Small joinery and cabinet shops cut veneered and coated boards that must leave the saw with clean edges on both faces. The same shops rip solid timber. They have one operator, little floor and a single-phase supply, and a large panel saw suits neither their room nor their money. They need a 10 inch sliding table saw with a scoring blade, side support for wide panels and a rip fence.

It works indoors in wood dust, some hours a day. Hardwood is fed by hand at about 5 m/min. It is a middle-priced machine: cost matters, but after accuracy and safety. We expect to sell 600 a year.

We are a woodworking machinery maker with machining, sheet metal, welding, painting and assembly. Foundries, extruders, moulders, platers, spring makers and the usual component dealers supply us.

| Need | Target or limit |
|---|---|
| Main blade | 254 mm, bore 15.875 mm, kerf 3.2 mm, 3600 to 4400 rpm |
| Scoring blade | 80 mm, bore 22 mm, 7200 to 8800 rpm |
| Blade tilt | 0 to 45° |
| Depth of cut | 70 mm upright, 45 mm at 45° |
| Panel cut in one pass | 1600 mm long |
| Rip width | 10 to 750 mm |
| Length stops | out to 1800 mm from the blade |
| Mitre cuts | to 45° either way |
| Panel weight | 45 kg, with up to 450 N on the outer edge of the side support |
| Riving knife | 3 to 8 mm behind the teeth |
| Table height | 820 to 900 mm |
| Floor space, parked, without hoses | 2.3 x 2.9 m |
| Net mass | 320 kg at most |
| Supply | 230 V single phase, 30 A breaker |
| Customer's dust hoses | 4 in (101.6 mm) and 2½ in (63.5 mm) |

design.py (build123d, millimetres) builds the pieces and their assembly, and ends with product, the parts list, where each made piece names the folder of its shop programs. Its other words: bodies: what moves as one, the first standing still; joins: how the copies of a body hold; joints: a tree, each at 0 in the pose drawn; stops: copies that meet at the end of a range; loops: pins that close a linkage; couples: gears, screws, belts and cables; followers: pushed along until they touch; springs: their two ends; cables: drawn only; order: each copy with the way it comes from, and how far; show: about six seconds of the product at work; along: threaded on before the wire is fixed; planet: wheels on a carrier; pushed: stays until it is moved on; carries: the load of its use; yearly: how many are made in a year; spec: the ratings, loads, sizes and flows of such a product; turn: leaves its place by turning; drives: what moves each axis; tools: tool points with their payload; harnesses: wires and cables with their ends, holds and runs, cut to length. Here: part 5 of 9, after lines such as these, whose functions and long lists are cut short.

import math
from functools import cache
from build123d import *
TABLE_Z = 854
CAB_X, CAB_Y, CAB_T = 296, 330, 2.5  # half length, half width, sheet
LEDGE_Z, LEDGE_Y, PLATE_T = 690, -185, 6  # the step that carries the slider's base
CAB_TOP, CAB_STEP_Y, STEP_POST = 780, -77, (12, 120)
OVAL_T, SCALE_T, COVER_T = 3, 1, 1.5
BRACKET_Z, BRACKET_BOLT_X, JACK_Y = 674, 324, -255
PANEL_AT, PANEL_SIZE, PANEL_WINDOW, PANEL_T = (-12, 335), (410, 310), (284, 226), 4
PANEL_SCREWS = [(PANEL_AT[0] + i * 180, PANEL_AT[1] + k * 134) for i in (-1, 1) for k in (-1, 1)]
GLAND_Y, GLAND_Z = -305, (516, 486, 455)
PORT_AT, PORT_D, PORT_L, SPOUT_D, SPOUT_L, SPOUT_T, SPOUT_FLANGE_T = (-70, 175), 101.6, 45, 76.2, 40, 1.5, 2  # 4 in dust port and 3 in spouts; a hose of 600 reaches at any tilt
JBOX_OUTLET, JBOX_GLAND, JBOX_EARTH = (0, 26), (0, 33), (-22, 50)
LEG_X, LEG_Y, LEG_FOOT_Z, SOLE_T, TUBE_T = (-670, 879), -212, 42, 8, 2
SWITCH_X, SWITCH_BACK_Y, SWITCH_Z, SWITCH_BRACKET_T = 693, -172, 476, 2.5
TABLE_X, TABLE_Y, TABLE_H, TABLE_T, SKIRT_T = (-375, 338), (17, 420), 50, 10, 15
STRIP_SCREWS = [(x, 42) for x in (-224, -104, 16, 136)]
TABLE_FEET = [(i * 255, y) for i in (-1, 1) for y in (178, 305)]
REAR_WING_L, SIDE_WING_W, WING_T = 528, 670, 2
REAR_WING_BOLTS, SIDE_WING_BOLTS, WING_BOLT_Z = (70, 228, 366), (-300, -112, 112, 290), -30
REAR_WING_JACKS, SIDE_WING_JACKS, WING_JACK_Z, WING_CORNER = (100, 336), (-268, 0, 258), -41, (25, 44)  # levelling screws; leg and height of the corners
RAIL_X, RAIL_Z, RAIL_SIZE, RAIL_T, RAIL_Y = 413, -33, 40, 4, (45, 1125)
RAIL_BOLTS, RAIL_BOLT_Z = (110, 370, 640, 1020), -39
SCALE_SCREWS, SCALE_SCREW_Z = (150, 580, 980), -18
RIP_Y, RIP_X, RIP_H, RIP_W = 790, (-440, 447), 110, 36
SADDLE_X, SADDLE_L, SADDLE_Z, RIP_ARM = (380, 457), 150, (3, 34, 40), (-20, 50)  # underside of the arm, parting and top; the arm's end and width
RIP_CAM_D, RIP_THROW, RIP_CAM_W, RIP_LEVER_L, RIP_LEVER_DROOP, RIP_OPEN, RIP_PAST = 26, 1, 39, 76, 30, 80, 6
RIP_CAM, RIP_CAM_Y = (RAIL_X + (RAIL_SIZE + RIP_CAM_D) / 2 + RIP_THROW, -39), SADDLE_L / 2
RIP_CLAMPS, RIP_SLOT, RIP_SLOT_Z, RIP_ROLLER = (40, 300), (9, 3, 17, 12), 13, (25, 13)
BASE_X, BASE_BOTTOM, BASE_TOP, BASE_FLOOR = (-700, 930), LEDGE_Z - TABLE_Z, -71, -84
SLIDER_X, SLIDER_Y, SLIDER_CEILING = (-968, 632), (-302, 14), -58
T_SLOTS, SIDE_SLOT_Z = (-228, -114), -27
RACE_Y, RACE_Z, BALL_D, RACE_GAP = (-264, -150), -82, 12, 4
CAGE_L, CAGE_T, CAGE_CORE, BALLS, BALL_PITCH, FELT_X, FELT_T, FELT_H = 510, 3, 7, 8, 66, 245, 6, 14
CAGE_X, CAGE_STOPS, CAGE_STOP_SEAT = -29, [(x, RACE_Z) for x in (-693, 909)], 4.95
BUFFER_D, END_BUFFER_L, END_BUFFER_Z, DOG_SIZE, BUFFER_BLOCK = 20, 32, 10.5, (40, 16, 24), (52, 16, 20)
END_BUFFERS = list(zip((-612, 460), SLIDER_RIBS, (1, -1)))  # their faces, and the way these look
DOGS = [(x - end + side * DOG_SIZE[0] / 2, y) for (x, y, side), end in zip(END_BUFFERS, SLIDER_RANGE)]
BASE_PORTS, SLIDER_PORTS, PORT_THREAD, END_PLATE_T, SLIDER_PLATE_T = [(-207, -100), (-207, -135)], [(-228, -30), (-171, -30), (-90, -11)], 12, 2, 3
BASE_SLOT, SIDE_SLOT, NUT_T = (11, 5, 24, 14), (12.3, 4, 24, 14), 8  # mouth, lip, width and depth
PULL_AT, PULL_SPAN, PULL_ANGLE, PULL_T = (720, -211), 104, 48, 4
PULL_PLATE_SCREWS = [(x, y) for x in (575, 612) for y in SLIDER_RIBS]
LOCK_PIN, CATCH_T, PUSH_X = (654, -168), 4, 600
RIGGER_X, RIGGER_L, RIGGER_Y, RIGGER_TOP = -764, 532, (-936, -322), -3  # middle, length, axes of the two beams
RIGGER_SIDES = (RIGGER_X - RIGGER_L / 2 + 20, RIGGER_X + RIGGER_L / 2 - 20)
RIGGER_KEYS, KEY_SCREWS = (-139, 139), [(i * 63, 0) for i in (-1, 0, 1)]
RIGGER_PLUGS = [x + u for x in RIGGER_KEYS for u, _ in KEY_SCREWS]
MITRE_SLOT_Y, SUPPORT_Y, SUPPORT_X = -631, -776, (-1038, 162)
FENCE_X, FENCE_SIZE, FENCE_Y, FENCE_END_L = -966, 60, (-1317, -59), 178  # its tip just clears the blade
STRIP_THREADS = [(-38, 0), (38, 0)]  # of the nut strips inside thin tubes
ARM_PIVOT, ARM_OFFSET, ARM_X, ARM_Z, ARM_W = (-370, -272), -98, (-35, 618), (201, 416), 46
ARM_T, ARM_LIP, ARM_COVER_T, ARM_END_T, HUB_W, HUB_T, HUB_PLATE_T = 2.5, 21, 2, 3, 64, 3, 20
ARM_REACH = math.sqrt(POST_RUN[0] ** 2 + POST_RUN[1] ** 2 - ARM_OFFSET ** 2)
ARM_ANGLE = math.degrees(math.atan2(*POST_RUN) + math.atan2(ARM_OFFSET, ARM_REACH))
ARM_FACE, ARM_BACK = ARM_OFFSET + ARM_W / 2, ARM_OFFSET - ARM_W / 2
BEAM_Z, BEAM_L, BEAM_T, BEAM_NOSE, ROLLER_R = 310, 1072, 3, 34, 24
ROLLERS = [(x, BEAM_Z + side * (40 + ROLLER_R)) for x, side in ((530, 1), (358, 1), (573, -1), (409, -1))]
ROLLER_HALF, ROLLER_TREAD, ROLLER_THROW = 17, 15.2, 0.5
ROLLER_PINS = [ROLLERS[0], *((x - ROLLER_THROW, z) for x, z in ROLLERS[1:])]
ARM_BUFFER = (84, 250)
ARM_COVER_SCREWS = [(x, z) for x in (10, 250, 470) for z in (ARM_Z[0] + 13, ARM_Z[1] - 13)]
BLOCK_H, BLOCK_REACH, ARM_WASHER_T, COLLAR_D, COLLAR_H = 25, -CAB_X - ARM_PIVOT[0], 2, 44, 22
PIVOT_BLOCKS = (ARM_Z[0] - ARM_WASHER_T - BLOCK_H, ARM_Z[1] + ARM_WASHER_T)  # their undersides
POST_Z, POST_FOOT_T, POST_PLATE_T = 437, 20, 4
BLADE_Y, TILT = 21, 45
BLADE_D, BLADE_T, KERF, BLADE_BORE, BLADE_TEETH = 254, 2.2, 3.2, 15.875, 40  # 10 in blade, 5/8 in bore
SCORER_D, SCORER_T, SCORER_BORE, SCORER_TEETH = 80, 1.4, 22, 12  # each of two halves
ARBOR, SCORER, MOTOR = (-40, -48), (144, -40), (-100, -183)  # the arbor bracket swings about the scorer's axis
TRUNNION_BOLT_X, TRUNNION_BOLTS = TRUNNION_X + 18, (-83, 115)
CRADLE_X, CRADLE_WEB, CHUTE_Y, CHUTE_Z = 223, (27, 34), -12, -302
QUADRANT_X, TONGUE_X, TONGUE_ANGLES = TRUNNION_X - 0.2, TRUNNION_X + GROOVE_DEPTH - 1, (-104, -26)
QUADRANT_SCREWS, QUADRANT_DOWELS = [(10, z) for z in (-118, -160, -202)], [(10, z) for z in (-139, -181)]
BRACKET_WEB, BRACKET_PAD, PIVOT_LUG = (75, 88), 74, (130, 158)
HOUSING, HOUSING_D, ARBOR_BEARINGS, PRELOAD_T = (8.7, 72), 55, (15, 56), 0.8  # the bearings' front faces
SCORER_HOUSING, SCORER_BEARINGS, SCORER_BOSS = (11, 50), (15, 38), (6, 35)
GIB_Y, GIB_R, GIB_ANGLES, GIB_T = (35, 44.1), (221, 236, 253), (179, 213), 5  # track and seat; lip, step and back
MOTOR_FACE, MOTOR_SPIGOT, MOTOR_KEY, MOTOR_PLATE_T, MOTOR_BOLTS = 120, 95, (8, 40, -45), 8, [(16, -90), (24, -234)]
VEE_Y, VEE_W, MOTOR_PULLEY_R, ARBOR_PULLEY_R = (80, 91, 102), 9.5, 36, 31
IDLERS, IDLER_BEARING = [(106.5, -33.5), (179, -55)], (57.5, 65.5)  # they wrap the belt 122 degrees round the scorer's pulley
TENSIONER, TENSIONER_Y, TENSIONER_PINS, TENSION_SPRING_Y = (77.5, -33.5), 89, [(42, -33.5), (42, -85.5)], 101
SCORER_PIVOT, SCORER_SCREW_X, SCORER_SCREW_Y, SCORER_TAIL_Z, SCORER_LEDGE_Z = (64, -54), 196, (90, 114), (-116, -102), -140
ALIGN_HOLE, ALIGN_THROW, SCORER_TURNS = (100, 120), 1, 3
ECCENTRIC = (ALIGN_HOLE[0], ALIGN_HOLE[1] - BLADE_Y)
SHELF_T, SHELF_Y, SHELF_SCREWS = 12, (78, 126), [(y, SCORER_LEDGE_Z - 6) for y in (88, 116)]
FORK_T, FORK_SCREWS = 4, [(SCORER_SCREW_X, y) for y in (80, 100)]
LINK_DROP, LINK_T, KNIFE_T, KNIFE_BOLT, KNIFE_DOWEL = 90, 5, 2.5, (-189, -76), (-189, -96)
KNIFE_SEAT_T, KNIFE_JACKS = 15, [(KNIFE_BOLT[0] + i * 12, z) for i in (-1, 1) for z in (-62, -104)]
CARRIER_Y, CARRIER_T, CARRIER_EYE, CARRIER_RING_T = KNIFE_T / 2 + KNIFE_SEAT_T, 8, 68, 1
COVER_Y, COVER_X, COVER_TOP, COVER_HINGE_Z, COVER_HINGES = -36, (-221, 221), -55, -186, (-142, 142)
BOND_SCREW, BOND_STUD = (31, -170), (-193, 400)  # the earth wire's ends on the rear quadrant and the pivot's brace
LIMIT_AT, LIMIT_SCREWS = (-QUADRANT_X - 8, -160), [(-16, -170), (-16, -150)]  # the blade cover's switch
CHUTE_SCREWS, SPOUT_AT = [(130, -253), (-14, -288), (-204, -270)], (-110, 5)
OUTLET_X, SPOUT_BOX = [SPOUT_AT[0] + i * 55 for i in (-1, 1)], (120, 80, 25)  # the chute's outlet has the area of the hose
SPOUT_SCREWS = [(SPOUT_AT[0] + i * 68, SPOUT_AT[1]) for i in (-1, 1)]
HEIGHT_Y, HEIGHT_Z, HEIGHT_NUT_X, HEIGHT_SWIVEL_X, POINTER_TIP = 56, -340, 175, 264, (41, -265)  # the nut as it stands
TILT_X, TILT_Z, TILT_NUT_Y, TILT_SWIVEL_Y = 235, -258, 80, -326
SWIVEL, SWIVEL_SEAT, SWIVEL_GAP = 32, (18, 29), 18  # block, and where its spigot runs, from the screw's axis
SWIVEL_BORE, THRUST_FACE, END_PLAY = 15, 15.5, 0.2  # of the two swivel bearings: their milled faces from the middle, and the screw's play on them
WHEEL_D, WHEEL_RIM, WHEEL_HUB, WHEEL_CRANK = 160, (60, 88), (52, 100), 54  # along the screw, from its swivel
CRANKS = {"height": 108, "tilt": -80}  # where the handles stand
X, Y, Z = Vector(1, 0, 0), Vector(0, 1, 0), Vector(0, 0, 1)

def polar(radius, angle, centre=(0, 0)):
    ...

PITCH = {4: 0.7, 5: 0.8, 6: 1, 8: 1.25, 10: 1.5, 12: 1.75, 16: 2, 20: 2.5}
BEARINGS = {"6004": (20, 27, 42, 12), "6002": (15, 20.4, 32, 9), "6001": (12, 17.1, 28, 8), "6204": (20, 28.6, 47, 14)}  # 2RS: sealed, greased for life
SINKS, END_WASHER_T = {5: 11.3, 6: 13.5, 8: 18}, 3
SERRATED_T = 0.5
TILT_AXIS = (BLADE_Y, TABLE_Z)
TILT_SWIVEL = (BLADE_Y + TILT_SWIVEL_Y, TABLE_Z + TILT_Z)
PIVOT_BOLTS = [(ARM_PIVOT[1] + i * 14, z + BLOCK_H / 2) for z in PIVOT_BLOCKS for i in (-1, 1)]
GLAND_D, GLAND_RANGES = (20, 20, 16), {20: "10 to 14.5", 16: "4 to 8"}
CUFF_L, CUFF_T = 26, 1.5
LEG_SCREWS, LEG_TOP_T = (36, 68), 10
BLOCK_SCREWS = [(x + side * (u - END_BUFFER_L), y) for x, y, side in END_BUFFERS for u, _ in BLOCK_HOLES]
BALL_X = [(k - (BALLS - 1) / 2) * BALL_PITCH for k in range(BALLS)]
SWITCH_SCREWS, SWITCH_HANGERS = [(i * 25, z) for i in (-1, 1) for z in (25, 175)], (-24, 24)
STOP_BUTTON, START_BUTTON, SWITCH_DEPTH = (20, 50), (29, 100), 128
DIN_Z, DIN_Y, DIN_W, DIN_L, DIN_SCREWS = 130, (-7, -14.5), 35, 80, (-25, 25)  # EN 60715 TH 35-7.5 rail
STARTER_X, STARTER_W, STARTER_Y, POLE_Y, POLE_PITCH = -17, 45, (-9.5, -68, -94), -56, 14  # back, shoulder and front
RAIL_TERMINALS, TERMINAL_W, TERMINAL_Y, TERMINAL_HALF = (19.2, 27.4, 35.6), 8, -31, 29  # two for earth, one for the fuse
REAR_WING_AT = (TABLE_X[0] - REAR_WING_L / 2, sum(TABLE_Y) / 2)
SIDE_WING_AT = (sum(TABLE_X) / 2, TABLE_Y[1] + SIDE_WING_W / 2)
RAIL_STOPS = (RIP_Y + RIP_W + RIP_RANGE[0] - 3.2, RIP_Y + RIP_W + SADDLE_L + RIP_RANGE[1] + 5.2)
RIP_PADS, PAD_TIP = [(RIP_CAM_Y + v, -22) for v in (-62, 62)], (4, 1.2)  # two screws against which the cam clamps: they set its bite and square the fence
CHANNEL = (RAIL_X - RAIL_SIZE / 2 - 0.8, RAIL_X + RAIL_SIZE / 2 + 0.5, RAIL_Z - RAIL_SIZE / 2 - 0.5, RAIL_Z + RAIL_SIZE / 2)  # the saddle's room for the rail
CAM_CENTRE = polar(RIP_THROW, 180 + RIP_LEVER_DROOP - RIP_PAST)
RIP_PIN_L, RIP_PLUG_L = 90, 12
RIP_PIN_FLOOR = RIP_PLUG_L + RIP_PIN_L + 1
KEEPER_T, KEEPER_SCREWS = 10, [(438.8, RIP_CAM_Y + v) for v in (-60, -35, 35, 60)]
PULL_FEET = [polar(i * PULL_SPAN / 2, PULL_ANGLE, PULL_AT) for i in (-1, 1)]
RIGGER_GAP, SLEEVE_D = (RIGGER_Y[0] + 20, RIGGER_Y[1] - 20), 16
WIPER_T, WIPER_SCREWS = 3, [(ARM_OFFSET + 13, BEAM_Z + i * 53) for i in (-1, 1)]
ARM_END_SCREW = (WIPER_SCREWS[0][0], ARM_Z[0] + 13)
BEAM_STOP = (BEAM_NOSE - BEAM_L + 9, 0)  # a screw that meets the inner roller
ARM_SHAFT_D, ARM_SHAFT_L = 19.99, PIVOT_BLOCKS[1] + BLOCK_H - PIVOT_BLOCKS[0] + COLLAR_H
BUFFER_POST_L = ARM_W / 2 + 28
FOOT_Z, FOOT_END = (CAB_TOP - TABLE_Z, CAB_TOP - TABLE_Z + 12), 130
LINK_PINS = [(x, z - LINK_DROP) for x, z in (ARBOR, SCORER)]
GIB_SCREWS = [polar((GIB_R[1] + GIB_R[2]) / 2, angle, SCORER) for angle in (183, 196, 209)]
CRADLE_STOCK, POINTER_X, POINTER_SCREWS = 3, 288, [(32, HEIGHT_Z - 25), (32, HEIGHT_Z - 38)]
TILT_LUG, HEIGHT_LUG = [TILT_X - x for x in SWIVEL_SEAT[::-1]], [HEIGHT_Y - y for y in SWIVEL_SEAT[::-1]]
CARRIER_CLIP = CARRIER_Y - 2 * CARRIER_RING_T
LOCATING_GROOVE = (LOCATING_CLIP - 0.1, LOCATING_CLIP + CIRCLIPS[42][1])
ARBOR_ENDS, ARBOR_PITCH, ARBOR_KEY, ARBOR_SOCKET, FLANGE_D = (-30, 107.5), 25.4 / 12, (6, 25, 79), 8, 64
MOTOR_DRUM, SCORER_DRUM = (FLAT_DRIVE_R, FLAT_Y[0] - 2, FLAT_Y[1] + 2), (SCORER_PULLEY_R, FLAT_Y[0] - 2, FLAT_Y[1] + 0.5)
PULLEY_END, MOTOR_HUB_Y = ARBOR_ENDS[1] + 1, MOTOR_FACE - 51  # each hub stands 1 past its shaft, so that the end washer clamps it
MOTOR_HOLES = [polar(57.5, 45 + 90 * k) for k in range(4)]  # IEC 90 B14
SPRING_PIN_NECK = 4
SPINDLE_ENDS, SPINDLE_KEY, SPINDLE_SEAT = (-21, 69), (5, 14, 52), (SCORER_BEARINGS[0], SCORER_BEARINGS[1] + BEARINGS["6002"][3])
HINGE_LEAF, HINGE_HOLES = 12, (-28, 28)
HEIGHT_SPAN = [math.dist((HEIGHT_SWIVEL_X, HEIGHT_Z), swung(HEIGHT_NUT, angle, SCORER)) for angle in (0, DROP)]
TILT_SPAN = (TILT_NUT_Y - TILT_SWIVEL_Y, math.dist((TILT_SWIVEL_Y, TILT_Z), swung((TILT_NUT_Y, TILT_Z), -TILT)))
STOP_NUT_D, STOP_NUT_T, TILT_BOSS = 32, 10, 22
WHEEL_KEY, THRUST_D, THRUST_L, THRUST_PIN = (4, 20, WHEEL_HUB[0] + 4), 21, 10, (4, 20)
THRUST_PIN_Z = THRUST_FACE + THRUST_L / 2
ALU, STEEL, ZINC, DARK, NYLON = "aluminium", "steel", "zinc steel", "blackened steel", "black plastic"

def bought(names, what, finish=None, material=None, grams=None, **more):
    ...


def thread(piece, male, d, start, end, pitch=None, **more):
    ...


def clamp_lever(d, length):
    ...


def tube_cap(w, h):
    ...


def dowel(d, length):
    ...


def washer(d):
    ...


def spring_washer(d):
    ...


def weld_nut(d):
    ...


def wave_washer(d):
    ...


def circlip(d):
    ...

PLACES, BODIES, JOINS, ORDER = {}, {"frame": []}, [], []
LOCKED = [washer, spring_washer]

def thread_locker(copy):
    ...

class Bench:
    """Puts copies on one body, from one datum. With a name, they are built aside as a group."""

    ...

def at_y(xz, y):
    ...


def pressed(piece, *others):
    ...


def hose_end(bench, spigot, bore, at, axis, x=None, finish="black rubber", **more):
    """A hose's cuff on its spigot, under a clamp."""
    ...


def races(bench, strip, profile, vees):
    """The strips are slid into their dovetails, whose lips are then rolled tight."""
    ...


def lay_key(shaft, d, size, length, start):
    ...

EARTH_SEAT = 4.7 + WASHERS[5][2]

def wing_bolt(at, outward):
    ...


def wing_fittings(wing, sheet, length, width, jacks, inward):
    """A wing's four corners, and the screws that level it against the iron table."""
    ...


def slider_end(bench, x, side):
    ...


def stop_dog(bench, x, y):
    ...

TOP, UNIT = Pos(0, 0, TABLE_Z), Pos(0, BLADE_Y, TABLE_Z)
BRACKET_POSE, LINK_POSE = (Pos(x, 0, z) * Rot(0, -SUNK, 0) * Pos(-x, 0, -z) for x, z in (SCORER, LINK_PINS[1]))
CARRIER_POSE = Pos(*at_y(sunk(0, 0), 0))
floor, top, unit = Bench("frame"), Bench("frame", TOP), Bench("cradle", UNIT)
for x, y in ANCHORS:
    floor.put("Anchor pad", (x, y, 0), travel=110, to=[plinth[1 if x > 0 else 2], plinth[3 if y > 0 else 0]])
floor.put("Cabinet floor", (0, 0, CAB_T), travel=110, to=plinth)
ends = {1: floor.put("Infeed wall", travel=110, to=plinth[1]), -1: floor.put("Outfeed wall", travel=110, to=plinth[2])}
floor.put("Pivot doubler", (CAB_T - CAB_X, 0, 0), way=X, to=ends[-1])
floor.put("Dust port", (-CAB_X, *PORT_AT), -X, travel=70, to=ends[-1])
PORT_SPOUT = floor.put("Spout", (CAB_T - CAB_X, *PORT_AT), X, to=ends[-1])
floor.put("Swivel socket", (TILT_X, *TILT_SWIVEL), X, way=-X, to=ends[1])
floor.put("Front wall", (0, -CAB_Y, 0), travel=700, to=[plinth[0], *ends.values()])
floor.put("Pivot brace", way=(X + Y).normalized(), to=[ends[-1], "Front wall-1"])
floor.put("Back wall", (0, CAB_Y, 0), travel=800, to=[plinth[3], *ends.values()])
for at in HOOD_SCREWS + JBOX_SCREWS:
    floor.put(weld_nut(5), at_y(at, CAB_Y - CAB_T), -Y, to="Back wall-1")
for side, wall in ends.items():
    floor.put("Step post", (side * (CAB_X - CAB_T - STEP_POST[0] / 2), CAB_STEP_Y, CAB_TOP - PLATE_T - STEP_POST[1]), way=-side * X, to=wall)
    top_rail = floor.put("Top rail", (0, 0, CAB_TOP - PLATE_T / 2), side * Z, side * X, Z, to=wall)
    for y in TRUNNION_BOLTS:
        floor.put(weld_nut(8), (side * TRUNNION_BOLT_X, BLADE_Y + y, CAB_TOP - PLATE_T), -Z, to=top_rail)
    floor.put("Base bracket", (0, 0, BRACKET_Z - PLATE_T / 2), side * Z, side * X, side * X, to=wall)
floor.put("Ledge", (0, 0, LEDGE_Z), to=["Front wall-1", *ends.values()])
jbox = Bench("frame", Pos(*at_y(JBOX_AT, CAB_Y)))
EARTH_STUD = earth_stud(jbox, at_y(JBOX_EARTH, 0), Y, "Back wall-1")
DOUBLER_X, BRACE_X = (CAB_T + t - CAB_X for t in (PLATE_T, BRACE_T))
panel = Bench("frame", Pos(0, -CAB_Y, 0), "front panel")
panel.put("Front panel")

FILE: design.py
for at in PANEL_SCREWS:
    panel.put(thread(bought("Stud M5x10", "weld stud ISO 13918 M5x10", STEEL, "mild steel S235"), True, 5, 0, -10), at_y(at, 10), Y, to="Front panel-1")
floor.mount(panel, -Y)
for x, z in PANEL_SCREWS:
    floor.nut(5, (x, CAB_T - CAB_Y, z), Y, travel=200)
floor.put("Oval plate", at_y(PANEL_AT, -CAB_Y), -Y, to="Front wall-1", by="glue")
floor.put("Tilt scale", (CAB_X, *TILT_AXIS), way=X, to=ends[1], by="glue")
for z, d in zip(GLAND_Z, GLAND_D):
    floor.put(thread(bought(f"Gland M{d}", f"cable gland M{d}x1.5, clamping range {GLAND_RANGES[d]}", NYLON, "PA6"), True, d, 0, -8, 1.5), (CAB_X, GLAND_Y, z), X)
    floor.put(thread(bought(f"Gland nut M{d}", f"gland lock nut M{d}x1.5", NYLON, "PA6"), False, d, 0, 5, 1.5), (CAB_X - CAB_T, GLAND_Y, z), -X, path=[(-100, 0, 0), (0, 200, 0)])
OUTLET_GLAND = jbox.put("Gland M20", at_y(JBOX_OUTLET, -CAB_T), -Y, path=[-Y * 100, -X * 100])
jbox.put("Gland nut M20", at_y(JBOX_OUTLET, 0), Y)

TIES = {  # wall, place, the wall's normal, the cable's way
    "supply": (ends[1], (CAB_X - CAB_T, 20, 150), -X, Y),
    "motor": (ends[1], (CAB_X - CAB_T, -110, 250), -X, Y),
    "cover low": ("Front wall-1", (-60, CAB_T - CAB_Y, 400), Y, X),
    "cover high": (ends[-1], (CAB_T - CAB_X, -80, 440), X, Z),
}
TIE_MOUNTS = {name: floor.put("Tie mount", at, normal, way, to=wall, by="glue") for name, (wall, at, normal, way) in TIES.items()}

# Lead screws, each with its swivel bearing, nut and two stop nuts
SCREW_DATUM = {"height": UNIT * Plane((HEIGHT_SWIVEL_X, HEIGHT_Y, HEIGHT_Z), x_dir=Y, z_dir=X).location, "tilt": UNIT * Plane((TILT_X, TILT_SWIVEL_Y, TILT_Z), x_dir=X, z_dir=-Y).location}


def stop_nut_screws(screw, z, then=()):
    for way in (Y, -X):
        screw.screw("Set screw", 5, 6, way * STOP_NUT_D / 2 + Z * (z + STOP_NUT_T / 2), way, then)


def stop_nut(screw, z, then=()):
    screw.put("Stop nut", (0, 0, z), way=-Z, travel=300, path=then and [-Z * 30, *then])
    stop_nut_screws(screw, z, then)


def thrust_collar(screw, shaft, then=()):
    screw.put("Thrust collar", (0, 0, THRUST_FACE), travel=100)
    screw.put(dowel(*THRUST_PIN), (-THRUST_PIN[1] / 2, 0, THRUST_PIN_Z), X, travel=25, to=shaft, by="press", path=then and [X * 25, *then])


def keep(bench, at, axis, length=16):
    """An end washer and its locked screw."""
    bench.put("End washer", at, axis, travel=10)
    bench.screw("Button screw", 8, length, Vector(at) + axis * END_WASHER_T, axis, under=[spring_washer])


tilt_set = Bench("tilt swivel", SCREW_DATUM["tilt"], "tilt screw set")
screw = tilt_set.on("tilt wheel", Rot(0, 0, CRANKS["tilt"]))
screw.put("Tilt screw")
stop_nut(screw, SWIVEL / 2 - TILT_SPAN[1])
tilt_set.on("tilt nut").put("Swivel nut", (0, 0, -TILT_SPAN[0]), x=-X, way=-Z)
stop_nut(screw, -TILT_SPAN[0] - SWIVEL / 2 - STOP_NUT_T)
tilt_set.put("Tilt swivel", travel=130)
thrust_collar(screw, "Tilt screw-1")

# Scoring spindle in its arm
scorer = Bench("scorer arm", UNIT, "scorer")
spindle = scorer.on("scorer", Plane(at_y(SCORER, 0), x_dir=X, z_dir=Y).location)
scorer.put("Scorer arm")
rings = [scorer.bearing("6002", at_y(SCORER, SCORER_BEARINGS[1]), Y, "scorer", "scorer arm", -Y)]
spindle.put("Scorer sleeve", (0, 0, SCORER_BEARINGS[0] + 9), way=-Z)
rings += [scorer.bearing("6002", at_y(SCORER, SCORER_BEARINGS[0]), Y, "scorer", "scorer arm", -Y)]
scorer.put(circlip(32), at_y(SCORER, SCORER_BEARINGS[0]), -Y, to="Scorer arm-1", by="snap")
pressed(spindle.put("Scorer spindle", way=-Z, travel=80), *(r[0] for r in rings))
lay_key(spindle, 15, *SPINDLE_KEY)
spindle.put("Scorer pulley", travel=30)
spindle.put("Scorer washer", (0, 0, SCORER_DRUM[2]))
spindle.screw("Countersunk screw", 5, 12, (0, 0, SCORER_DRUM[2] + 3.45), **thread_locker("Scorer spindle-1"))
scorer.put("Scorer fork", (0, 0, SCORER_TAIL_Z[1]))
for at in FORK_SCREWS:
    scorer.screw("Cap screw", 5, 16, (*at, SCORER_TAIL_Z[1] + FORK_T))

# Arbor in its bracket, with the knife carrier, the tensioner and the idlers
bracket = Bench("arbor bracket", UNIT * BRACKET_POSE, "arbor bracket")
arbor, carrier = bracket.on("arbor", Plane(at_y(ARBOR, 0), x_dir=X, z_dir=Y).location), Bench("knife", UNIT * CARRIER_POSE, steps=bracket.steps)
bracket.put("Arbor bracket")
bracket.put("Preload washer", at_y(ARBOR, ARBOR_BEARINGS[1] + 12), Y, way=-Y, travel=70)
rings = [bracket.bearing("6004", at_y(ARBOR, ARBOR_BEARINGS[1]), Y, "arbor", "arbor bracket", -Y)]
bracket.put(circlip(42), at_y(ARBOR, LOCATING_GROOVE[1]), -Y, to="Arbor bracket-1", by="snap")
arbor.put("Arbor sleeve", (0, 0, ARBOR_BEARINGS[0] + 12), way=-Z)
rings += [bracket.bearing("6004", at_y(ARBOR, ARBOR_BEARINGS[0]), Y, "arbor", "arbor bracket", -Y)]
bracket.put(circlip(42), at_y(ARBOR, ARBOR_BEARINGS[0]), -Y, to="Arbor bracket-1", by="snap")
carrier.put("Knife carrier", (0, CARRIER_Y, 0), way=-Y)
bracket.put("Carrier spring", at_y(ARBOR, CARRIER_Y), -Y)
bracket.put("Carrier shim", at_y(ARBOR, CARRIER_Y - CARRIER_RING_T), -Y)
bracket.put(circlip(HOUSING_D), at_y(ARBOR, CARRIER_CLIP), -Y, -Z, to="Arbor bracket-1", by="snap")
carrier.put(dowel(10, 30), at_y(KNIFE_DOWEL, 23), -Y, to="Knife carrier-1", by="press")
carrier.put("Knife seat", (0, KNIFE_T / 2, 0), way=-Y)
for at in KNIFE_JACKS:
    carrier.screw("Set screw", 5, 10, at_y(at, CARRIER_Y - 10), -Y)
pressed(arbor.put("Arbor", way=-Z, travel=120), *(r[0] for r in rings))
lay_key(arbor, 20, *ARBOR_KEY)
arbor.put("Arbor pulley")
keep(arbor, (0, 0, PULLEY_END), Z, 20)
tensioner = Bench("tensioner", bracket.datum, "tensioner")  # its stud is plug welded
tensioner.put("Tensioner plate", (0, TENSIONER_Y + 0.1, 0))
tensioner.put("Tensioner stud", at_y(IDLERS[0], 0), Y, way=-Y, to="Tensioner plate-1")
tensioner.put("Spring pin", at_y(TENSIONER_PINS[0], TENSIONER_Y + 0.1), Y, to="Tensioner plate-1", by="press")
bracket.mount(tensioner, Y)
bracket.put("Shoulder pin", at_y(TENSIONER, TENSIONER_Y), Y, **thread_locker("Arbor bracket-1"))
bracket.put("Spring pin", at_y(TENSIONER_PINS[1], TENSIONER_Y), Y, to="Arbor bracket-1", by="press")
TENSION_HOOKS = [(x, TENSION_SPRING_Y, z + side * SPRING_PIN_NECK / 2) for (x, z), side in zip(TENSIONER_PINS, (1, -1))]
bracket.put("Tension spring", TENSION_HOOKS[1], way=Y)
for k, (at, holder) in enumerate(zip(IDLERS, ("tensioner", "arbor bracket")), 1):
    idler = Bench(f"idler {k}", bracket.datum * Plane(at_y(at, 0), x_dir=X, z_dir=Y).location, f"idler {k}")
    wheel = idler.put("Idler")
    pressed(wheel, idler.bearing("6001", (0, 0, IDLER_BEARING[1]), -Z, holder, idler.body)[1])
    idler.put(circlip(28), (0, 0, IDLER_BEARING[0]), -Z, to=wheel, by="snap")
    if holder == "arbor bracket":
        idler.on(holder).put("Idler bush")
    bracket.mount(idler, -Y)
bracket.on("tensioner").put(circlip(12), at_y(IDLERS[0], IDLER_BEARING[0]), -Y, to="Tensioner stud-1", by="snap")
bracket.screw("Button screw", 8, 30, at_y(IDLERS[1], IDLER_BEARING[0]), -Y, **thread_locker("Arbor bracket-1"))

# Motor on its plate
motor = Bench("arbor bracket", UNIT * BRACKET_POSE, "motor")
rotor = motor.on("motor", Plane(at_y(MOTOR, 0), x_dir=X, z_dir=Y).location)
motor.step([motor.place("Motor case", at_y(MOTOR, MOTOR_FACE), Y), rotor.place("Motor shaft", (0, 0, MOTOR_FACE))], Y, 0)
motor.put("Motor plate", (0, MOTOR_FACE, 0), way=-Y)
for u, v in MOTOR_HOLES:
    motor.screw("Button screw", 8, 20, (MOTOR[0] + u, MOTOR_FACE - MOTOR_PLATE_T, MOTOR[1] + v), -Y, under=[spring_washer])  # low heads, clear of the belts
lay_key(rotor, 24, *MOTOR_KEY[:2], MOTOR_FACE + MOTOR_KEY[2])
rotor.put("Motor pulley", way=-Z)
keep(rotor, (0, 0, MOTOR_HUB_Y), -Z, 20)

# The saw unit is built on the bench and lowered into the cabinet
cradle = Bench("cradle", UNIT, "saw unit")
cradle.put("Cradle")
for side, piece in ((1, "Front quadrant"), (-1, "Rear quadrant")):
    for at in QUADRANT_DOWELS:
        cradle.put(dowel(6, 20), (side * (CRADLE_X - 10), *at), side * X, to="Cradle-1", by="press")
    cradle.put(piece, way=side * X, travel=120)
    for at in QUADRANT_SCREWS:
        cradle.screw("Countersunk screw", 8, 25, (side * (QUADRANT_X - 0.04), *at), side * X)
spout = Bench("cradle", UNIT, "spout")
spout.put("Spout flange", (0, 0, CHUTE_Z))
SPOUT_Z = CHUTE_Z - SPOUT_BOX[2] - 2 * SPOUT_FLANGE_T
spout.put("Spout box", (*SPOUT_AT, CHUTE_Z - SPOUT_FLANGE_T), -Z, to="Spout flange-1")
spout.put("Spout plate", (*SPOUT_AT, SPOUT_Z), way=-Z, to="Spout box-1")
CHUTE_SPOUT = spout.put("Spout", (*SPOUT_AT, SPOUT_Z), -Z, to="Spout plate-1")
cradle.mount(spout, -Z)
for at in SPOUT_SCREWS:
    cradle.screw("Button screw", 5, 10, (*at, CHUTE_Z - 2), -Z)
cradle.on("height swivel").put("Height swivel", (HEIGHT_SWIVEL_X, HEIGHT_Y, HEIGHT_Z), X, -Y, Y)
keep(cradle.on("height swivel"), (HEIGHT_SWIVEL_X, HEIGHT_LUG[0] - 0.1, HEIGHT_Z), -Y)
cradle.put("Scorer shelf", (0, 0, SCORER_LEDGE_Z), way=-X)
for at in SHELF_SCREWS:
    cradle.screw("Countersunk screw", 6, 20, (QUADRANT_X - 0.03, *at), X)
eccentric = cradle.on("scorer eccentric", Pos(*ECCENTRIC, SCORER_LEDGE_Z))
eccentric.put("Scorer eccentric")
ECCENTRIC_BRAKE = eccentric.put(wave_washer(8), (0, 0, -SHELF_T), -Z)
eccentric.put(washer(8), (0, 0, -SHELF_T - 0.5), -Z)
eccentric.nut(8, (0, 0, -SHELF_T - 2.1), -Z, "Lock nut")
cradle.put("Scorer spring", (SCORER_SCREW_X, SCORER_SCREW_Y[1], SCORER_LEDGE_Z), travel=150)
cradle.mount(scorer, travel=130)
cradle.on("scorer arm").put("Scorer pivot", at_y(SCORER_PIVOT, SCORER_BOSS[1] + ALIGN_THROW), Y, way=-Y, **thread_locker("Scorer arm-1"))
setter = cradle.on("scorer screw", Pos(SCORER_SCREW_X, SCORER_SCREW_Y[1], 0))
SCORER_WASHER = setter.put(washer(8), (0, 0, SCORER_TAIL_Z[1] + FORK_T), travel=100)
setter.screw("Cap screw", 8, 70, (0, 0, SCORER_TAIL_Z[1] + FORK_T + 1.6))
SCORER_STOP = setter.nut(8, (0, 0, SCORER_LEDGE_Z - SHELF_T - SCORER_TURNS * PITCH[8]), -Z, "Lock nut")
cradle.on("scorer arm").screw("Set screw", 8, 40, (SCORER_SCREW_X, SCORER_SCREW_Y[0], SCORER_LEDGE_Z + 40))
cradle.mount(bracket, path=[(-9, 0, 54), Z * 26, (-5, 0, 10), Z * 380], turn={"at": unit.point(*at_y(SCORER, 0)), "axis": Y, "angle": 4})  # down the cradle's curved slot
swing, knife = cradle.on("arbor bracket", BRACKET_POSE), cradle.on("knife", CARRIER_POSE)
cradle.on("knife link", LINK_POSE).put("Knife link", (0, CARRIER_Y - LINK_T - 0.1, 0), way=-Y)
for at, bench, seat in zip(LINK_PINS, (knife, cradle), ("Knife carrier-1", "Cradle-1")):
    bench.put("Shoulder pin", at_y(at, CARRIER_Y), -Y, **thread_locker(seat))
cradle.put("Gib plate", (0, GIB_Y[1], 0), path=[-X * 30, Y * 100])
for at in GIB_SCREWS:
    cradle.screw("Countersunk screw", 6, 20, at_y(at, GIB_Y[1] + GIB_T - 0.03), Y, **thread_locker("Cradle-1"))
cradle.on("height nut").put("Swivel nut", (HEIGHT_NUT_X, HEIGHT_Y, HEIGHT_Z), X, way=-Y)
keep(cradle.on("height nut"), (HEIGHT_NUT_X, HEIGHT_Y + SWIVEL_SEAT[1] + 0.1, HEIGHT_Z), Y)
swing.put("Bracket pivot", at_y(SCORER, PIVOT_LUG[0] - 0.1), Y, travel=80, **thread_locker("Arbor bracket-1"))
cradle.mount(motor, Y)
for at in MOTOR_BOLTS:
    swing.screw("Hex bolt", 10, 30, at_y(at, MOTOR_FACE), Y, under=LOCKED)
for y in VEE_Y:
    swing.put("Vee belt", (0, y, 0), in_place="wound")
swing.put("Flat belt", in_place="wound")
blade, scoring = swing.on("arbor", Pos(*at_y(ARBOR, 0))), cradle.on("scorer", Pos(*at_y(SCORER, 0)))
blade.put("Main blade", axis=-Y)
blade.put("Arbor flange", (0, -BLADE_T / 2, 0), -Y)
blade.put("Arbor nut", (0, -BLADE_T / 2 - 7, 0), -Y)
for k in (0, 1):
    scoring.put("Scoring blade", (0, (1 - k) * SCORER_T, 0), -Y, at_y(polar(1, k * 180 / SCORER_TEETH), 0))
scoring.put("Scorer flange", (0, -SCORER_T, 0), -Y)
scoring.nut(12, (0, -SCORER_T - 6.5, 0), -Y)
cradle.on("riving knife").put("Riving knife", axis=-Y)
knife.put("Knife clamp", at_y(KNIFE_BOLT, -KNIFE_T / 2), -Y)
knife.screw("Hex bolt", 10, 30, at_y(KNIFE_BOLT, -KNIFE_T / 2 - LINK_T), -Y)
cradle.step([cradle.place("Limit switch", at_y(LIMIT_AT, 0)), cradle.on("cover switch").place("Limit plunger", at_y(LIMIT_AT, 0))], -X, 80)
for at in LIMIT_SCREWS:
    cradle.screw("Cap screw", 4, 25, (LIMIT_AT[0] - 8, *at), -X)
SWITCH_TIE = (-QUADRANT_X, 10, -228)
SWITCH_TIE_MOUNT = cradle.put("Tie mount", SWITCH_TIE, -X, Z, to="Rear quadrant-1", by="glue")
door = Bench("cradle", UNIT, "chute front")
cover = door.on("blade cover")
door.put("Chute plate")
for x in COVER_HINGES:
    leaves = [bench.place(leaf, (x, COVER_Y - 3, COVER_HINGE_Z)) for bench, leaf in ((door, "Hinge fixed leaf"), (cover, "Hinge moving leaf"))]
    door.step(leaves, -Y, 20)
    JOINS.append([leaves[0], "Chute plate-1", "weld"])
cover.put("Blade cover", way=Y)
for x in COVER_HINGES:
    for u in HINGE_HOLES:
        cover.screw("Button screw", 4, 8, (x + u, COVER_Y - 1.5, COVER_HINGE_Z + HINGE_LEAF), -Y)
        cover.nut(4, (x + u, COVER_Y + COVER_T, COVER_HINGE_Z + HINGE_LEAF), Y)
cradle.mount(door, -Y)
for at in CHUTE_SCREWS:
    cradle.screw("Button screw", 5, 10, at_y(at, -13.5), -Y)
cradle.on("frame").put("Front trunnion", way=X)
cradle.on("frame").put("Rear trunnion", way=-X)
floor.mount(cradle, path=[(0, 0, 150), (-16, 0, 0), (0, 0, 380)])
for side in (-1, 1):
    for y in TRUNNION_BOLTS:
        TRUNNION_SCREW = floor.screw("Button screw", 8, 30, (side * TRUNNION_BOLT_X, BLADE_Y + y, TABLE_Z + FOOT_Z[1]), under=[spring_washer])
floor.nut(5, (BRACE_X + EARTH_SEAT + 1, *BOND_STUD), X, under=[spring_washer])
unit.screw("Button screw", 5, 10, (-QUADRANT_X - 1, *BOND_SCREW), -X, [-Z * 150, X * 60, Y * 400], [spring_washer])
screw = Bench("height wheel", SCREW_DATUM["height"] * Rot(0, 0, 180))  # run in from behind, through its nut, a stop nut and the swivel
screw.put("Stop nut", (0, 0, SWIVEL / 2 - HEIGHT_SPAN[1]), path=[Y * 110, -X * 300])
screw.put("Height screw", x=-Vector(*polar(1, CRANKS["height"])), path=[-Z * 318, Y * 110, Z * 120, -X * 300])
stop_nut_screws(screw, SWIVEL / 2 - HEIGHT_SPAN[1])
stop_nut(screw.on("height wheel", Rot(0, 0, -90)), -HEIGHT_SPAN[0] - SWIVEL / 2 - STOP_NUT_T, [-X * 70, -Y * 300])
thrust_collar(Bench("height wheel", SCREW_DATUM["height"] * Rot(0, 0, CRANKS["height"])), "Height screw-1", [Vector(*polar(60, -CRANKS["height"])), -Z * 90, Vector(*polar(400, -CRANKS["height"]))])
floor.mount(tilt_set, path=[(11.3, 0, 0), (0, -500, 0)])
keep(unit.on("tilt nut"), (TILT_X - SWIVEL_SEAT[1] - 0.1, TILT_NUT_Y, TILT_Z), -X)
floor.on("tilt swivel").put("Swivel ring", (TILT_X, *TILT_SWIVEL), X, path=[(0, 50, 0), (0, 0, 40), (0, 120, 0)])
floor.on("tilt swivel").put("Swivel pin", (TILT_X, *TILT_SWIVEL), X, **thread_locker("Tilt swivel-1"))
unit.put("Tilt pointer", way=X, travel=100)
for at in POINTER_SCREWS:
    unit.screw("Button screw", 4, 8, (POINTER_X + 1, *at), X)
for name, handle, folds in (("height", "Wheel handle", 0), ("tilt", "Folded handle", 120)):
    wheel = Bench(f"{name} wheel", SCREW_DATUM[name] * Rot(0, 0, CRANKS[name]))
    wheel.put("Lock sleeve", travel=100)
    lay_key(wheel, 12, *WHEEL_KEY)
    wheel.put("Handwheel")
    wheel.put(handle, (WHEEL_CRANK, 0, WHEEL_RIM[1]), x=Vector(*polar(1, folds)))
    wheel.put("Wheel knob", (0, 0, WHEEL_HUB[1]), travel=20)
CHUTE_CUFF, PORT_CUFF = (*SPOUT_AT, SPOUT_Z - SPOUT_L + CUFF_L), (CAB_T - CAB_X + SPOUT_L - CUFF_L, *PORT_AT)
hose_end(unit, CHUTE_SPOUT, SPOUT_D, CHUTE_CUFF, -Z, -X, path=[-Z * 80, Y * 400])
hose_end(floor, PORT_SPOUT, SPOUT_D, PORT_CUFF, X, Z, path=[X * 120, Y * 240, Z * 245, Y * 250])

# Fixed tables, rail and scale
for at in TABLE_FEET:
    floor.put("Table spacer", (*at, CAB_TOP))
top.put("Main table", travel=150)
for at in TABLE_FEET:
    floor.screw("Hex bolt", 10, 50, (*at, CAB_TOP - PLATE_T), -Z, [(0, 0, -140), (math.copysign(40, -at[0]), 0, 0)], LOCKED)
top.put("Throat strip", travel=100)
for at in STRIP_SCREWS:
    top.screw("Countersunk screw", 5, 10, (*at, -0.05))
wing = Bench("frame", TOP * Pos(*REAR_WING_AT, 0), "rear wing")  # stiffeners, corners and nuts are spot welded
wing.put("Wing stiffener", (0, 0, -WING_T), way=-Z, to=wing.put("Rear wing"))
wing_fittings(wing, "Rear wing-1", REAR_WING_L, TABLE_Y[1] - TABLE_Y[0], [(REAR_WING_L / 2, y - REAR_WING_AT[1]) for y in REAR_WING_JACKS], -X)
top.mount(wing, -X)
for y in REAR_WING_BOLTS:
    wing_bolt((TABLE_X[0], y), -X)
wing = Bench("frame", TOP * Pos(*SIDE_WING_AT, 0), "side wing")
wing.put("Side wing")
for side in (-1, 1):
    wing.put("Wing stiffener", (side * (TABLE_X[1] - TABLE_X[0]) / 6, 0, -WING_T), x=Y, way=-Z, to="Side wing-1")
wing_fittings(wing, "Side wing-1", TABLE_X[1] - TABLE_X[0], SIDE_WING_W, [(x - SIDE_WING_AT[0], -SIDE_WING_W / 2) for x in SIDE_WING_JACKS], Y)

top.mount(wing, Y)
for x in SIDE_WING_BOLTS:
    wing_bolt((x, TABLE_Y[1]), Y)
top.put("Rip scale", (TABLE_X[1], 0, 0), way=X)
for y in SCALE_SCREWS:
    top.screw("Cap screw", 6, 12, (TABLE_X[1] + 3, y, SCALE_SCREW_Z), X)
for y in SCALE_SCREWS[1:]:
    top.nut(6, (TABLE_X[1] - WING_T, y, SCALE_SCREW_Z), -X)
rail = Bench("frame", TOP, "rip rail")
rail.put("Rip rail", (RAIL_X, 0, RAIL_Z))
rail.put("Rail bar", (RAIL_X - RAIL_SIZE / 2 + RAIL_T, 0, RAIL_BOLT_Z), way=Y, travel=1100)
for y in RAIL_BOLTS:
    rail.screw("Stud", 10, 100, (RAIL_X - RAIL_SIZE / 2 - 83, y, RAIL_BOLT_Z), -X)
    rail.put("Rail spacer", (TABLE_X[1], y, RAIL_BOLT_Z), X, way=-X, travel=90)
top.mount(rail, X)
for y in RAIL_BOLTS:
    skirt = SKIRT_T if y < TABLE_Y[1] else WING_T
    top.nut(10, (TABLE_X[1] - skirt, y, RAIL_BOLT_Z), -X, under=[washer], path=[(skirt - 29, 0, 0), (0, 0, -100), (200, 0, 0)])

# Rip fence
RIP = TOP * Pos(0, RIP_Y + RIP_W, 0)
saddle = Bench("rip saddle", RIP, "rip fence")
saddle.put("Rip saddle")
for at in RIP_PADS:
    saddle.put("Pad screw M6x12", (RAIL_X - RAIL_SIZE / 2 - PAD_TIP[1] - 12, *at), -X)
cam = saddle.on("rip lock", Pos(*at_y(RIP_CAM, RIP_CAM_Y)) * Rot(0, RIP_LEVER_DROOP, 0))
cam.put("Rip cam", way=at_y(polar(1, RIP_LEVER_DROOP), 0))
cam.put("Rip cam pin", (0, RIP_PIN_FLOOR - 0.5 - RIP_CAM_Y, 0), -Y, travel=130)
saddle.screw("Set screw", 10, RIP_PLUG_L, at_y(RIP_CAM, 0), -Y)
cam.put("Rip lever", (4, 0, 0), X)
LEVER_NUT = cam.nut(8, (CAM_CENTRE[0] + RIP_CAM_D / 2, 0, 0), X, x=Z, travel=RIP_LEVER_L)
cam.put("Rip grip", (RIP_LEVER_L - 11, 0, 0), X, **thread_locker("Rip lever-1"))
saddle.put("Rip keeper", (0, 0, CHANNEL[2]), way=-X, travel=100)
for at in KEEPER_SCREWS:
    saddle.screw("Countersunk screw", 5, 20, (*at, CHANNEL[2] - KEEPER_T + 0.05), -Z)
saddle.on("rip roller").put("Rip roller", (RIP_ARM[0] - 0.1, *RIP_ROLLER), -X)
saddle.put("Shoulder pin", (RIP_ARM[0], *RIP_ROLLER), -X, **thread_locker("Rip saddle-1"))
saddle.put("Rip clamp bar", (0, -3, RIP_SLOT_Z), way=-Y)
for x in RIP_CLAMPS:
    saddle.put(clamp_lever(8, 60), (x, RIP_ARM[1], RIP_SLOT_Z), Y, -X, travel=70)
saddle.on("rip fence").put("Rip fence", (0, -RIP_W, 0), way=-X, travel=500)
top.mount(saddle, Y, 400)
RAIL_STOP_SCREWS = [top.screw("Cap screw", 6, 12, (RAIL_X, y, RAIL_Z + RAIL_SIZE / 2)) for y in RAIL_STOPS]

# Swing arm
ARM = Pos(*ARM_PIVOT, 0) * Rot(0, 0, -90 - ARM_ANGLE)
arm = Bench("swing arm", ARM, "swing arm")
arm.put("Arm shell")
for at in ARM_COVER_SCREWS:
    arm.put(weld_nut(5), at_y(at, ARM_BACK + ARM_COVER_T + ARM_T), Y, way=Z if at[1] < BEAM_Z else -Z, to="Arm shell-1")
arm.put("Arm hub", way=Y, to="Arm shell-1")
arm.put("Arm end", (ARM_X[1], 0, 0), way=X, to="Arm shell-1")
hub_ends = [(ARM_Z[0], -1), (ARM_Z[1], 1)]
hub_plates = [arm.put("Hub plate", (0, 0, z), side * Z, side * X, to="Arm hub-1") for z, side in hub_ends]
for plate, (z, side) in zip(hub_plates, hub_ends):
    pressed(plate, arm.bearing("6204", (0, 0, z - side * 14), side * Z, "frame", "swing arm")[1])
ARM_WHEELS = []
for k, (at, hole) in enumerate(zip(ROLLERS, ROLLER_PINS), 1):
    journal, seat = (Plane(at_y(centre, ARM_OFFSET), x_dir=X, z_dir=Y).location for centre in (at, hole))
    roller, pin = Bench(f"arm roller {k}", ARM * journal, f"arm roller {k}"), arm.on("swing arm", seat)
    ARM_WHEELS.append(roller.put("Arm roller"))
    pressed(ARM_WHEELS[-1], *(roller.bearing("6001", (0, 0, side * (ROLLER_HALF - BEARINGS["6001"][3])), side * Z, "swing arm", roller.body)[1] for side in (-1, 1)))
    pin.put("Roller pin" if k > 1 else "Buffer post")
    pin.mount(roller, -Z)
    pin.put("Roller spacer", (0, 0, -ROLLER_HALF), -Z)
arm.put("Buffer", at_y(ARM_BUFFER, ARM_FACE), Y)
arm.nut(6, at_y(ARM_BUFFER, ARM_FACE - ARM_T), -Y, "Thin nut")
arm.put("Arm cover", way=-Y)
for at in ARM_COVER_SCREWS:
    arm.screw("Button screw", 5, 10, at_y(at, ARM_BACK), -Y)
for at in ROLLER_PINS:
    arm.nut(10, at_y(at, ARM_BACK), -Y)
arm.put("Buffer", at_y(ROLLERS[0], ARM_OFFSET + BUFFER_POST_L), Y)
arm.put("Arm wiper", (ARM_X[1] + ARM_END_T, 0, 0), way=X)
for at in WIPER_SCREWS:
    arm.screw("Button screw", 4, 6, (ARM_X[1] + ARM_END_T + WIPER_T, *at), X)
arm.screw("Button screw", 4, 6, (ARM_X[1] + ARM_END_T, *ARM_END_SCREW), X)
beam = arm.on("arm beam", Pos(ARM_REACH, ARM_OFFSET, BEAM_Z))
beam.put("Arm beam", way=X, travel=900)
beam.put(tube_cap(30, 80), (BEAM_NOSE, 0, 0), X, to="Arm beam-1", by="press")
beam.screw("Cap screw", 6, 10, (*BEAM_STOP, 40))
beam.nut(6, (*BEAM_STOP, 40 - BEAM_T), -Z, path=[-Z * 20, -X * 40])
foot = Bench("frame", Pos(*ARM_PIVOT, PIVOT_BLOCKS[0]), "pivot foot")
foot.put("Pivot foot")
collar = foot.on("frame", Pos(0, 0, -COLLAR_H / 2) * Rot(0, 0, 45))
collar.put("Pivot collar", way=-Z, to="Pivot foot-1")
for way in (X, Y, -X, -Y):
    collar.nut(8, way * COLLAR_D / 2, way)
    collar.screw("Cap screw", 8, 20, way * 30, way)
floor.mount(foot, -X)
floor.put("Pivot block", (*ARM_PIVOT, PIVOT_BLOCKS[1]), way=-X)
for at in PIVOT_BOLTS:
    floor.screw("Hex bolt", 10, 30, (DOUBLER_X, *at), X, [(100, 0, 0), (0, 0, 380 - at[1])], LOCKED)
floor.put("Arm washer", (*ARM_PIVOT, ARM_Z[0] - ARM_WASHER_T), way=-X)
floor.mount(arm, -Y, 150)
floor.put("Arm washer", (*ARM_PIVOT, ARM_Z[1]), way=-Y, travel=100)
floor.put("Arm shaft", (*ARM_PIVOT, PIVOT_BLOCKS[1] + BLOCK_H), travel=ARM_SHAFT_L + 2)
floor.screw("Set screw", 8, 16, (ARM_PIVOT[0], ARM_PIVOT[1] - 26, PIVOT_BLOCKS[1] + BLOCK_H / 2), -Y)

# Slider's base, legs and switch
base = Bench("frame", TOP, "slider base")
races(base, "Base race", base.put("Slider base"), (0, 180))
for y, side in zip(RACE_Y, (-1, 1)):
    for at in CAGE_STOPS:
        base.screw("Cap screw", 4, 10, at_y(at, y - side * CAGE_STOP_SEAT), side * Y)
leg_screws = [x + side * u for x, side in zip(LEG_X, (1, -1)) for u in LEG_SCREWS]
for x in sorted([-BRACKET_BOLT_X, BRACKET_BOLT_X, *leg_screws, *(SWITCH_X + u for u in SWITCH_HANGERS)]):
    base.put("Base nut", (x, LEG_Y, BASE_BOTTOM + BASE_SLOT[1]), way=X, travel=BASE_X[1] - x + 20)
for plate, x, side, length in (("Base end plate", BASE_X[0] - END_PLATE_T, -1, 10), ("Base catch plate", BASE_X[1], 1, 12)):
    base.put(plate, (x, 0, 0), way=side * X)
    for at in BASE_PORTS:
        base.screw("Button screw", 5, length, (x + CATCH_T * (side > 0), *at), side * X)
for side in (-1, 1):
    floor.put("Base spacer", (side * BRACKET_BOLT_X, LEG_Y, BRACKET_Z))
floor.mount(base, travel=250)
for side in (-1, 1):
    floor.screw("Hex bolt", 8, 35, (side * BRACKET_BOLT_X, LEG_Y, BRACKET_Z - PLATE_T), -Z)
    floor.nut(8, (side * BRACKET_BOLT_X, JACK_Y, BRACKET_Z - PLATE_T), -Z)
    floor.screw("Hex bolt", 8, 35, (side * BRACKET_BOLT_X, JACK_Y, LEDGE_Z - 35), -Z)
for x, side in zip(LEG_X, (1, -1)):
    leg = Bench("frame", Pos(x, LEG_Y, 0), "outfeed leg" if side > 0 else "infeed leg")
    upright = leg.put("Leg", (0, 0, LEG_FOOT_Z + SOLE_T))
    leg.put("Leg top", (0, 0, LEDGE_Z), x=side * X, to=upright)
    leg.put("Leg sole", (0, 0, LEG_FOOT_Z), way=-Z, to=upright)
    leg.nut(12, (0, 0, LEG_FOOT_Z), -Z)
    leg.put("Levelling foot", way=-Z)
    floor.mount(leg, -Y, 200)
for x in leg_screws:
    floor.screw("Hex bolt", 8, 25, (x, LEG_Y, LEDGE_Z - LEG_TOP_T), -Z, under=[spring_washer])
switch = Bench("frame", Pos(SWITCH_X, SWITCH_BACK_Y, SWITCH_Z))
switch.put("Switch bracket", way=-Z)
for x in SWITCH_HANGERS:
    floor.screw("Button screw", 8, 14, (SWITCH_X + x, LEG_Y, LEDGE_Z - SWITCH_BRACKET_T), -Z)
switch.put("Magnetic switch", way=-Y, travel=150)
for at in SWITCH_SCREWS:
    switch.screw("Button screw", 5, 10, at_y(at, SWITCH_BRACKET_T), Y)
din_rail = switch.put("DIN rail", (0, 0, DIN_Z), way=-Y, travel=80)
for x in DIN_SCREWS:  # they carry the rail's earth on to the bracket
    switch.screw("Button screw", 4, 16, (x, DIN_Y[0] - 1, DIN_Z), -Y, [-Y * 70])
    switch.put(bought("Serrated washer M4", "serrated lock washer DIN 6798 A M4", ZINC, "spring steel"), (x, SWITCH_BRACKET_T, DIN_Z), Y, travel=20)
    switch.nut(4, (x, SWITCH_BRACKET_T + SERRATED_T, DIN_Z), Y)
for piece, x in zip(("Fuse terminal", "Earth terminal", "Earth terminal"), RAIL_TERMINALS[::-1]):
    switch.put(piece, (x, 0, DIN_Z), path=[-Y * 10, Z * 14, -Y * 70], to=din_rail, by="snap")
switch.step([switch.place("Contactor", (STARTER_X, 0, DIN_Z)), switch.place("Overload relay", (STARTER_X, 0, 0))], -Y, 80)
JOINS.append(["Contactor-1", din_rail, "snap"])
for piece, at in (("Stop contact", STOP_BUTTON), ("Start contact", START_BUTTON)):
    switch.put(piece, at_y(at, 0), way=-Y, travel=20, to="Magnetic switch-1", by="snap")

# Slider on its two rows of balls
ROLLING = []  # copy, row, centre
for row, y, side in zip((1, 2), RACE_Y, (-1, 1)):
    cage = Bench(f"ball cage {row}", TOP * Pos(CAGE_X, y, RACE_Z), f"ball row {row}")
    strip = cage.put("Ball cage", x=side * X)
    for x in BALL_X:  # set in with grease
        ROLLING.append((cage.on(f"ball {len(ROLLING) + 1}").put("Ball", (x, 0, 0), way=-side * Y, travel=20), row, (CAGE_X + x, y, RACE_Z)))
    for x in (-FELT_X, FELT_X):
        cage.put("Race wiper", (x, 0, 0), way=side * Y, travel=20, to=strip, by="press")
    top.mount(cage, side * Y, 20)
for x, y, side in END_BUFFERS:
    top.put("Buffer block", (x - side * END_BUFFER_L, y, BASE_FLOOR), x=side * X)
    top.put("End buffer", (x - side * END_BUFFER_L, y, BASE_FLOOR + END_BUFFER_Z), side * X, travel=15)
for at in BLOCK_SCREWS:
    top.screw("Countersunk screw", 6, 30, (*at, BASE_FLOOR + BUFFER_BLOCK[2] - 0.03))
carriage = Bench("slider", TOP, "slider")
races(carriage, "Slider race", carriage.put("Sliding table"), (180, 0))
stop_dog(carriage, *DOGS[0])
slider_end(carriage, SLIDER_X[1], 1)
carriage.put("Pull plate", (0, 0, SLIDER_CEILING), way=X, travel=100)
for at in PULL_PLATE_SCREWS:
    carriage.screw("Countersunk screw", 5, 12, (*at, SLIDER_CEILING - PULL_T + 0.05), -Z)
carriage.step([bench.place(piece, (*LOCK_PIN, SLIDER_CEILING)) for bench, piece in ((carriage, "Lock body"), (carriage.on("slider lock"), "Lock pin"))], Z, 70)
carriage.put("Pull handle", (*PULL_AT, SLIDER_CEILING), x=Vector(*polar(1, PULL_ANGLE)))
for at in PULL_FEET:
    carriage.screw("Button screw", 6, 12, (*at, SLIDER_CEILING - PULL_T), -Z)
carriage.on("outrigger").put("Outrigger bar", (RIGGER_X, SLIDER_Y[0] + SIDE_SLOT[1], SIDE_SLOT_Z), Y, way=-X, travel=300)
carriage.put("Push nut", (PUSH_X, SLIDER_Y[0] + SIDE_SLOT[1], SIDE_SLOT_Z), Y, way=X)
carriage.put("Push handle", (PUSH_X, SLIDER_Y[0], SIDE_SLOT_Z), -Y)
top.mount(carriage, X, 2000)
stop_dog(top.on("slider"), *DOGS[1])
slider_end(top.on("slider"), SLIDER_X[0], -1)

# Outrigger and its post
rigger = Bench("outrigger", TOP, "outrigger")
beams = [rigger.put("Inner beam", (RIGGER_X, RIGGER_Y[1], RIGGER_TOP - 40))]
sides = [rigger.put("Side beam", (x, 0, RIGGER_TOP - 60), way=-Y, to=beams) for x in RIGGER_SIDES]
beams += [rigger.put("Outer beam", (RIGGER_X, RIGGER_Y[0], RIGGER_TOP - 40), way=-Y, to=sides)]
beams += [rigger.put("Cross beam", (RIGGER_X, MITRE_SLOT_Y + v, RIGGER_TOP - 20), to=sides) for v in (-20, 20)]
rigger.put("Beam sleeve", (RIGGER_X, RIGGER_GAP[1], SIDE_SLOT_Z), Y, way=-Y, to=beams[0])
for side, x, beam in zip((-1, 1), RIGGER_SIDES, sides):
    rigger.put("Beam sleeve", (x, SUPPORT_Y, RIGGER_TOP - 80), way=-Z, to=beam)
    rigger.put("Square bracket", (RIGGER_X + side * (RIGGER_L - PLATE_T) / 2, 0, 0), to=[beam, beams[1]])
post = Bench("outrigger", Pos(RIGGER_X, RIGGER_Y[0], 0), "post")
post.put("Post", (0, 0, POST_Z + POST_FOOT_T))
post.put("Post foot", (0, 0, POST_Z), way=-Z, to="Post-1")
post.put("Post plate", (0, 0, TABLE_Z + RIGGER_TOP - 80), to="Post-1")
rigger.put("Nut strip", (RIGGER_X, RIGGER_Y[0], RIGGER_TOP - 80 + TUBE_T), way=X, travel=350)
rigger.mount(post, -Z)
for u, v in STRIP_THREADS:
    rigger.screw("Hex bolt", 6, 16, (RIGGER_X + u, RIGGER_Y[0] + v, RIGGER_TOP - 80 - POST_PLATE_T), -Z, under=[spring_washer])
for x in RIGGER_KEYS:
    rigger.put("Outrigger key", (RIGGER_X + x, SLIDER_Y[0], SIDE_SLOT_Z), Y)
for x in RIGGER_PLUGS:
    rigger.screw("Cap screw", 6, 10, (RIGGER_X + x, SLIDER_Y[0] - TUBE_T, SIDE_SLOT_Z), -Y, [-Y * 50])
for beam, y, (w, h) in zip(beams, (*RIGGER_Y[::-1], MITRE_SLOT_Y - 20, MITRE_SLOT_Y + 20), [(40, 80)] * 2 + [(30, 40)] * 2):
    for side in (-1, 1):
        rigger.put(tube_cap(w, h), (RIGGER_X + side * RIGGER_L / 2, y, RIGGER_TOP - h / 2), side * X, to=beam, by="press")
for x in RIGGER_PLUGS:
    rigger.put("Hole plug", (RIGGER_X + x, RIGGER_GAP[1], SIDE_SLOT_Z), -Y, to=beams[0], by="snap")
rigger.put("Angle scale", (FENCE_X, MITRE_SLOT_Y - 20, RIGGER_TOP), to=beams[2], by="glue")
SQUARE_BRAKES, SQUARE_SCREWS = [], []
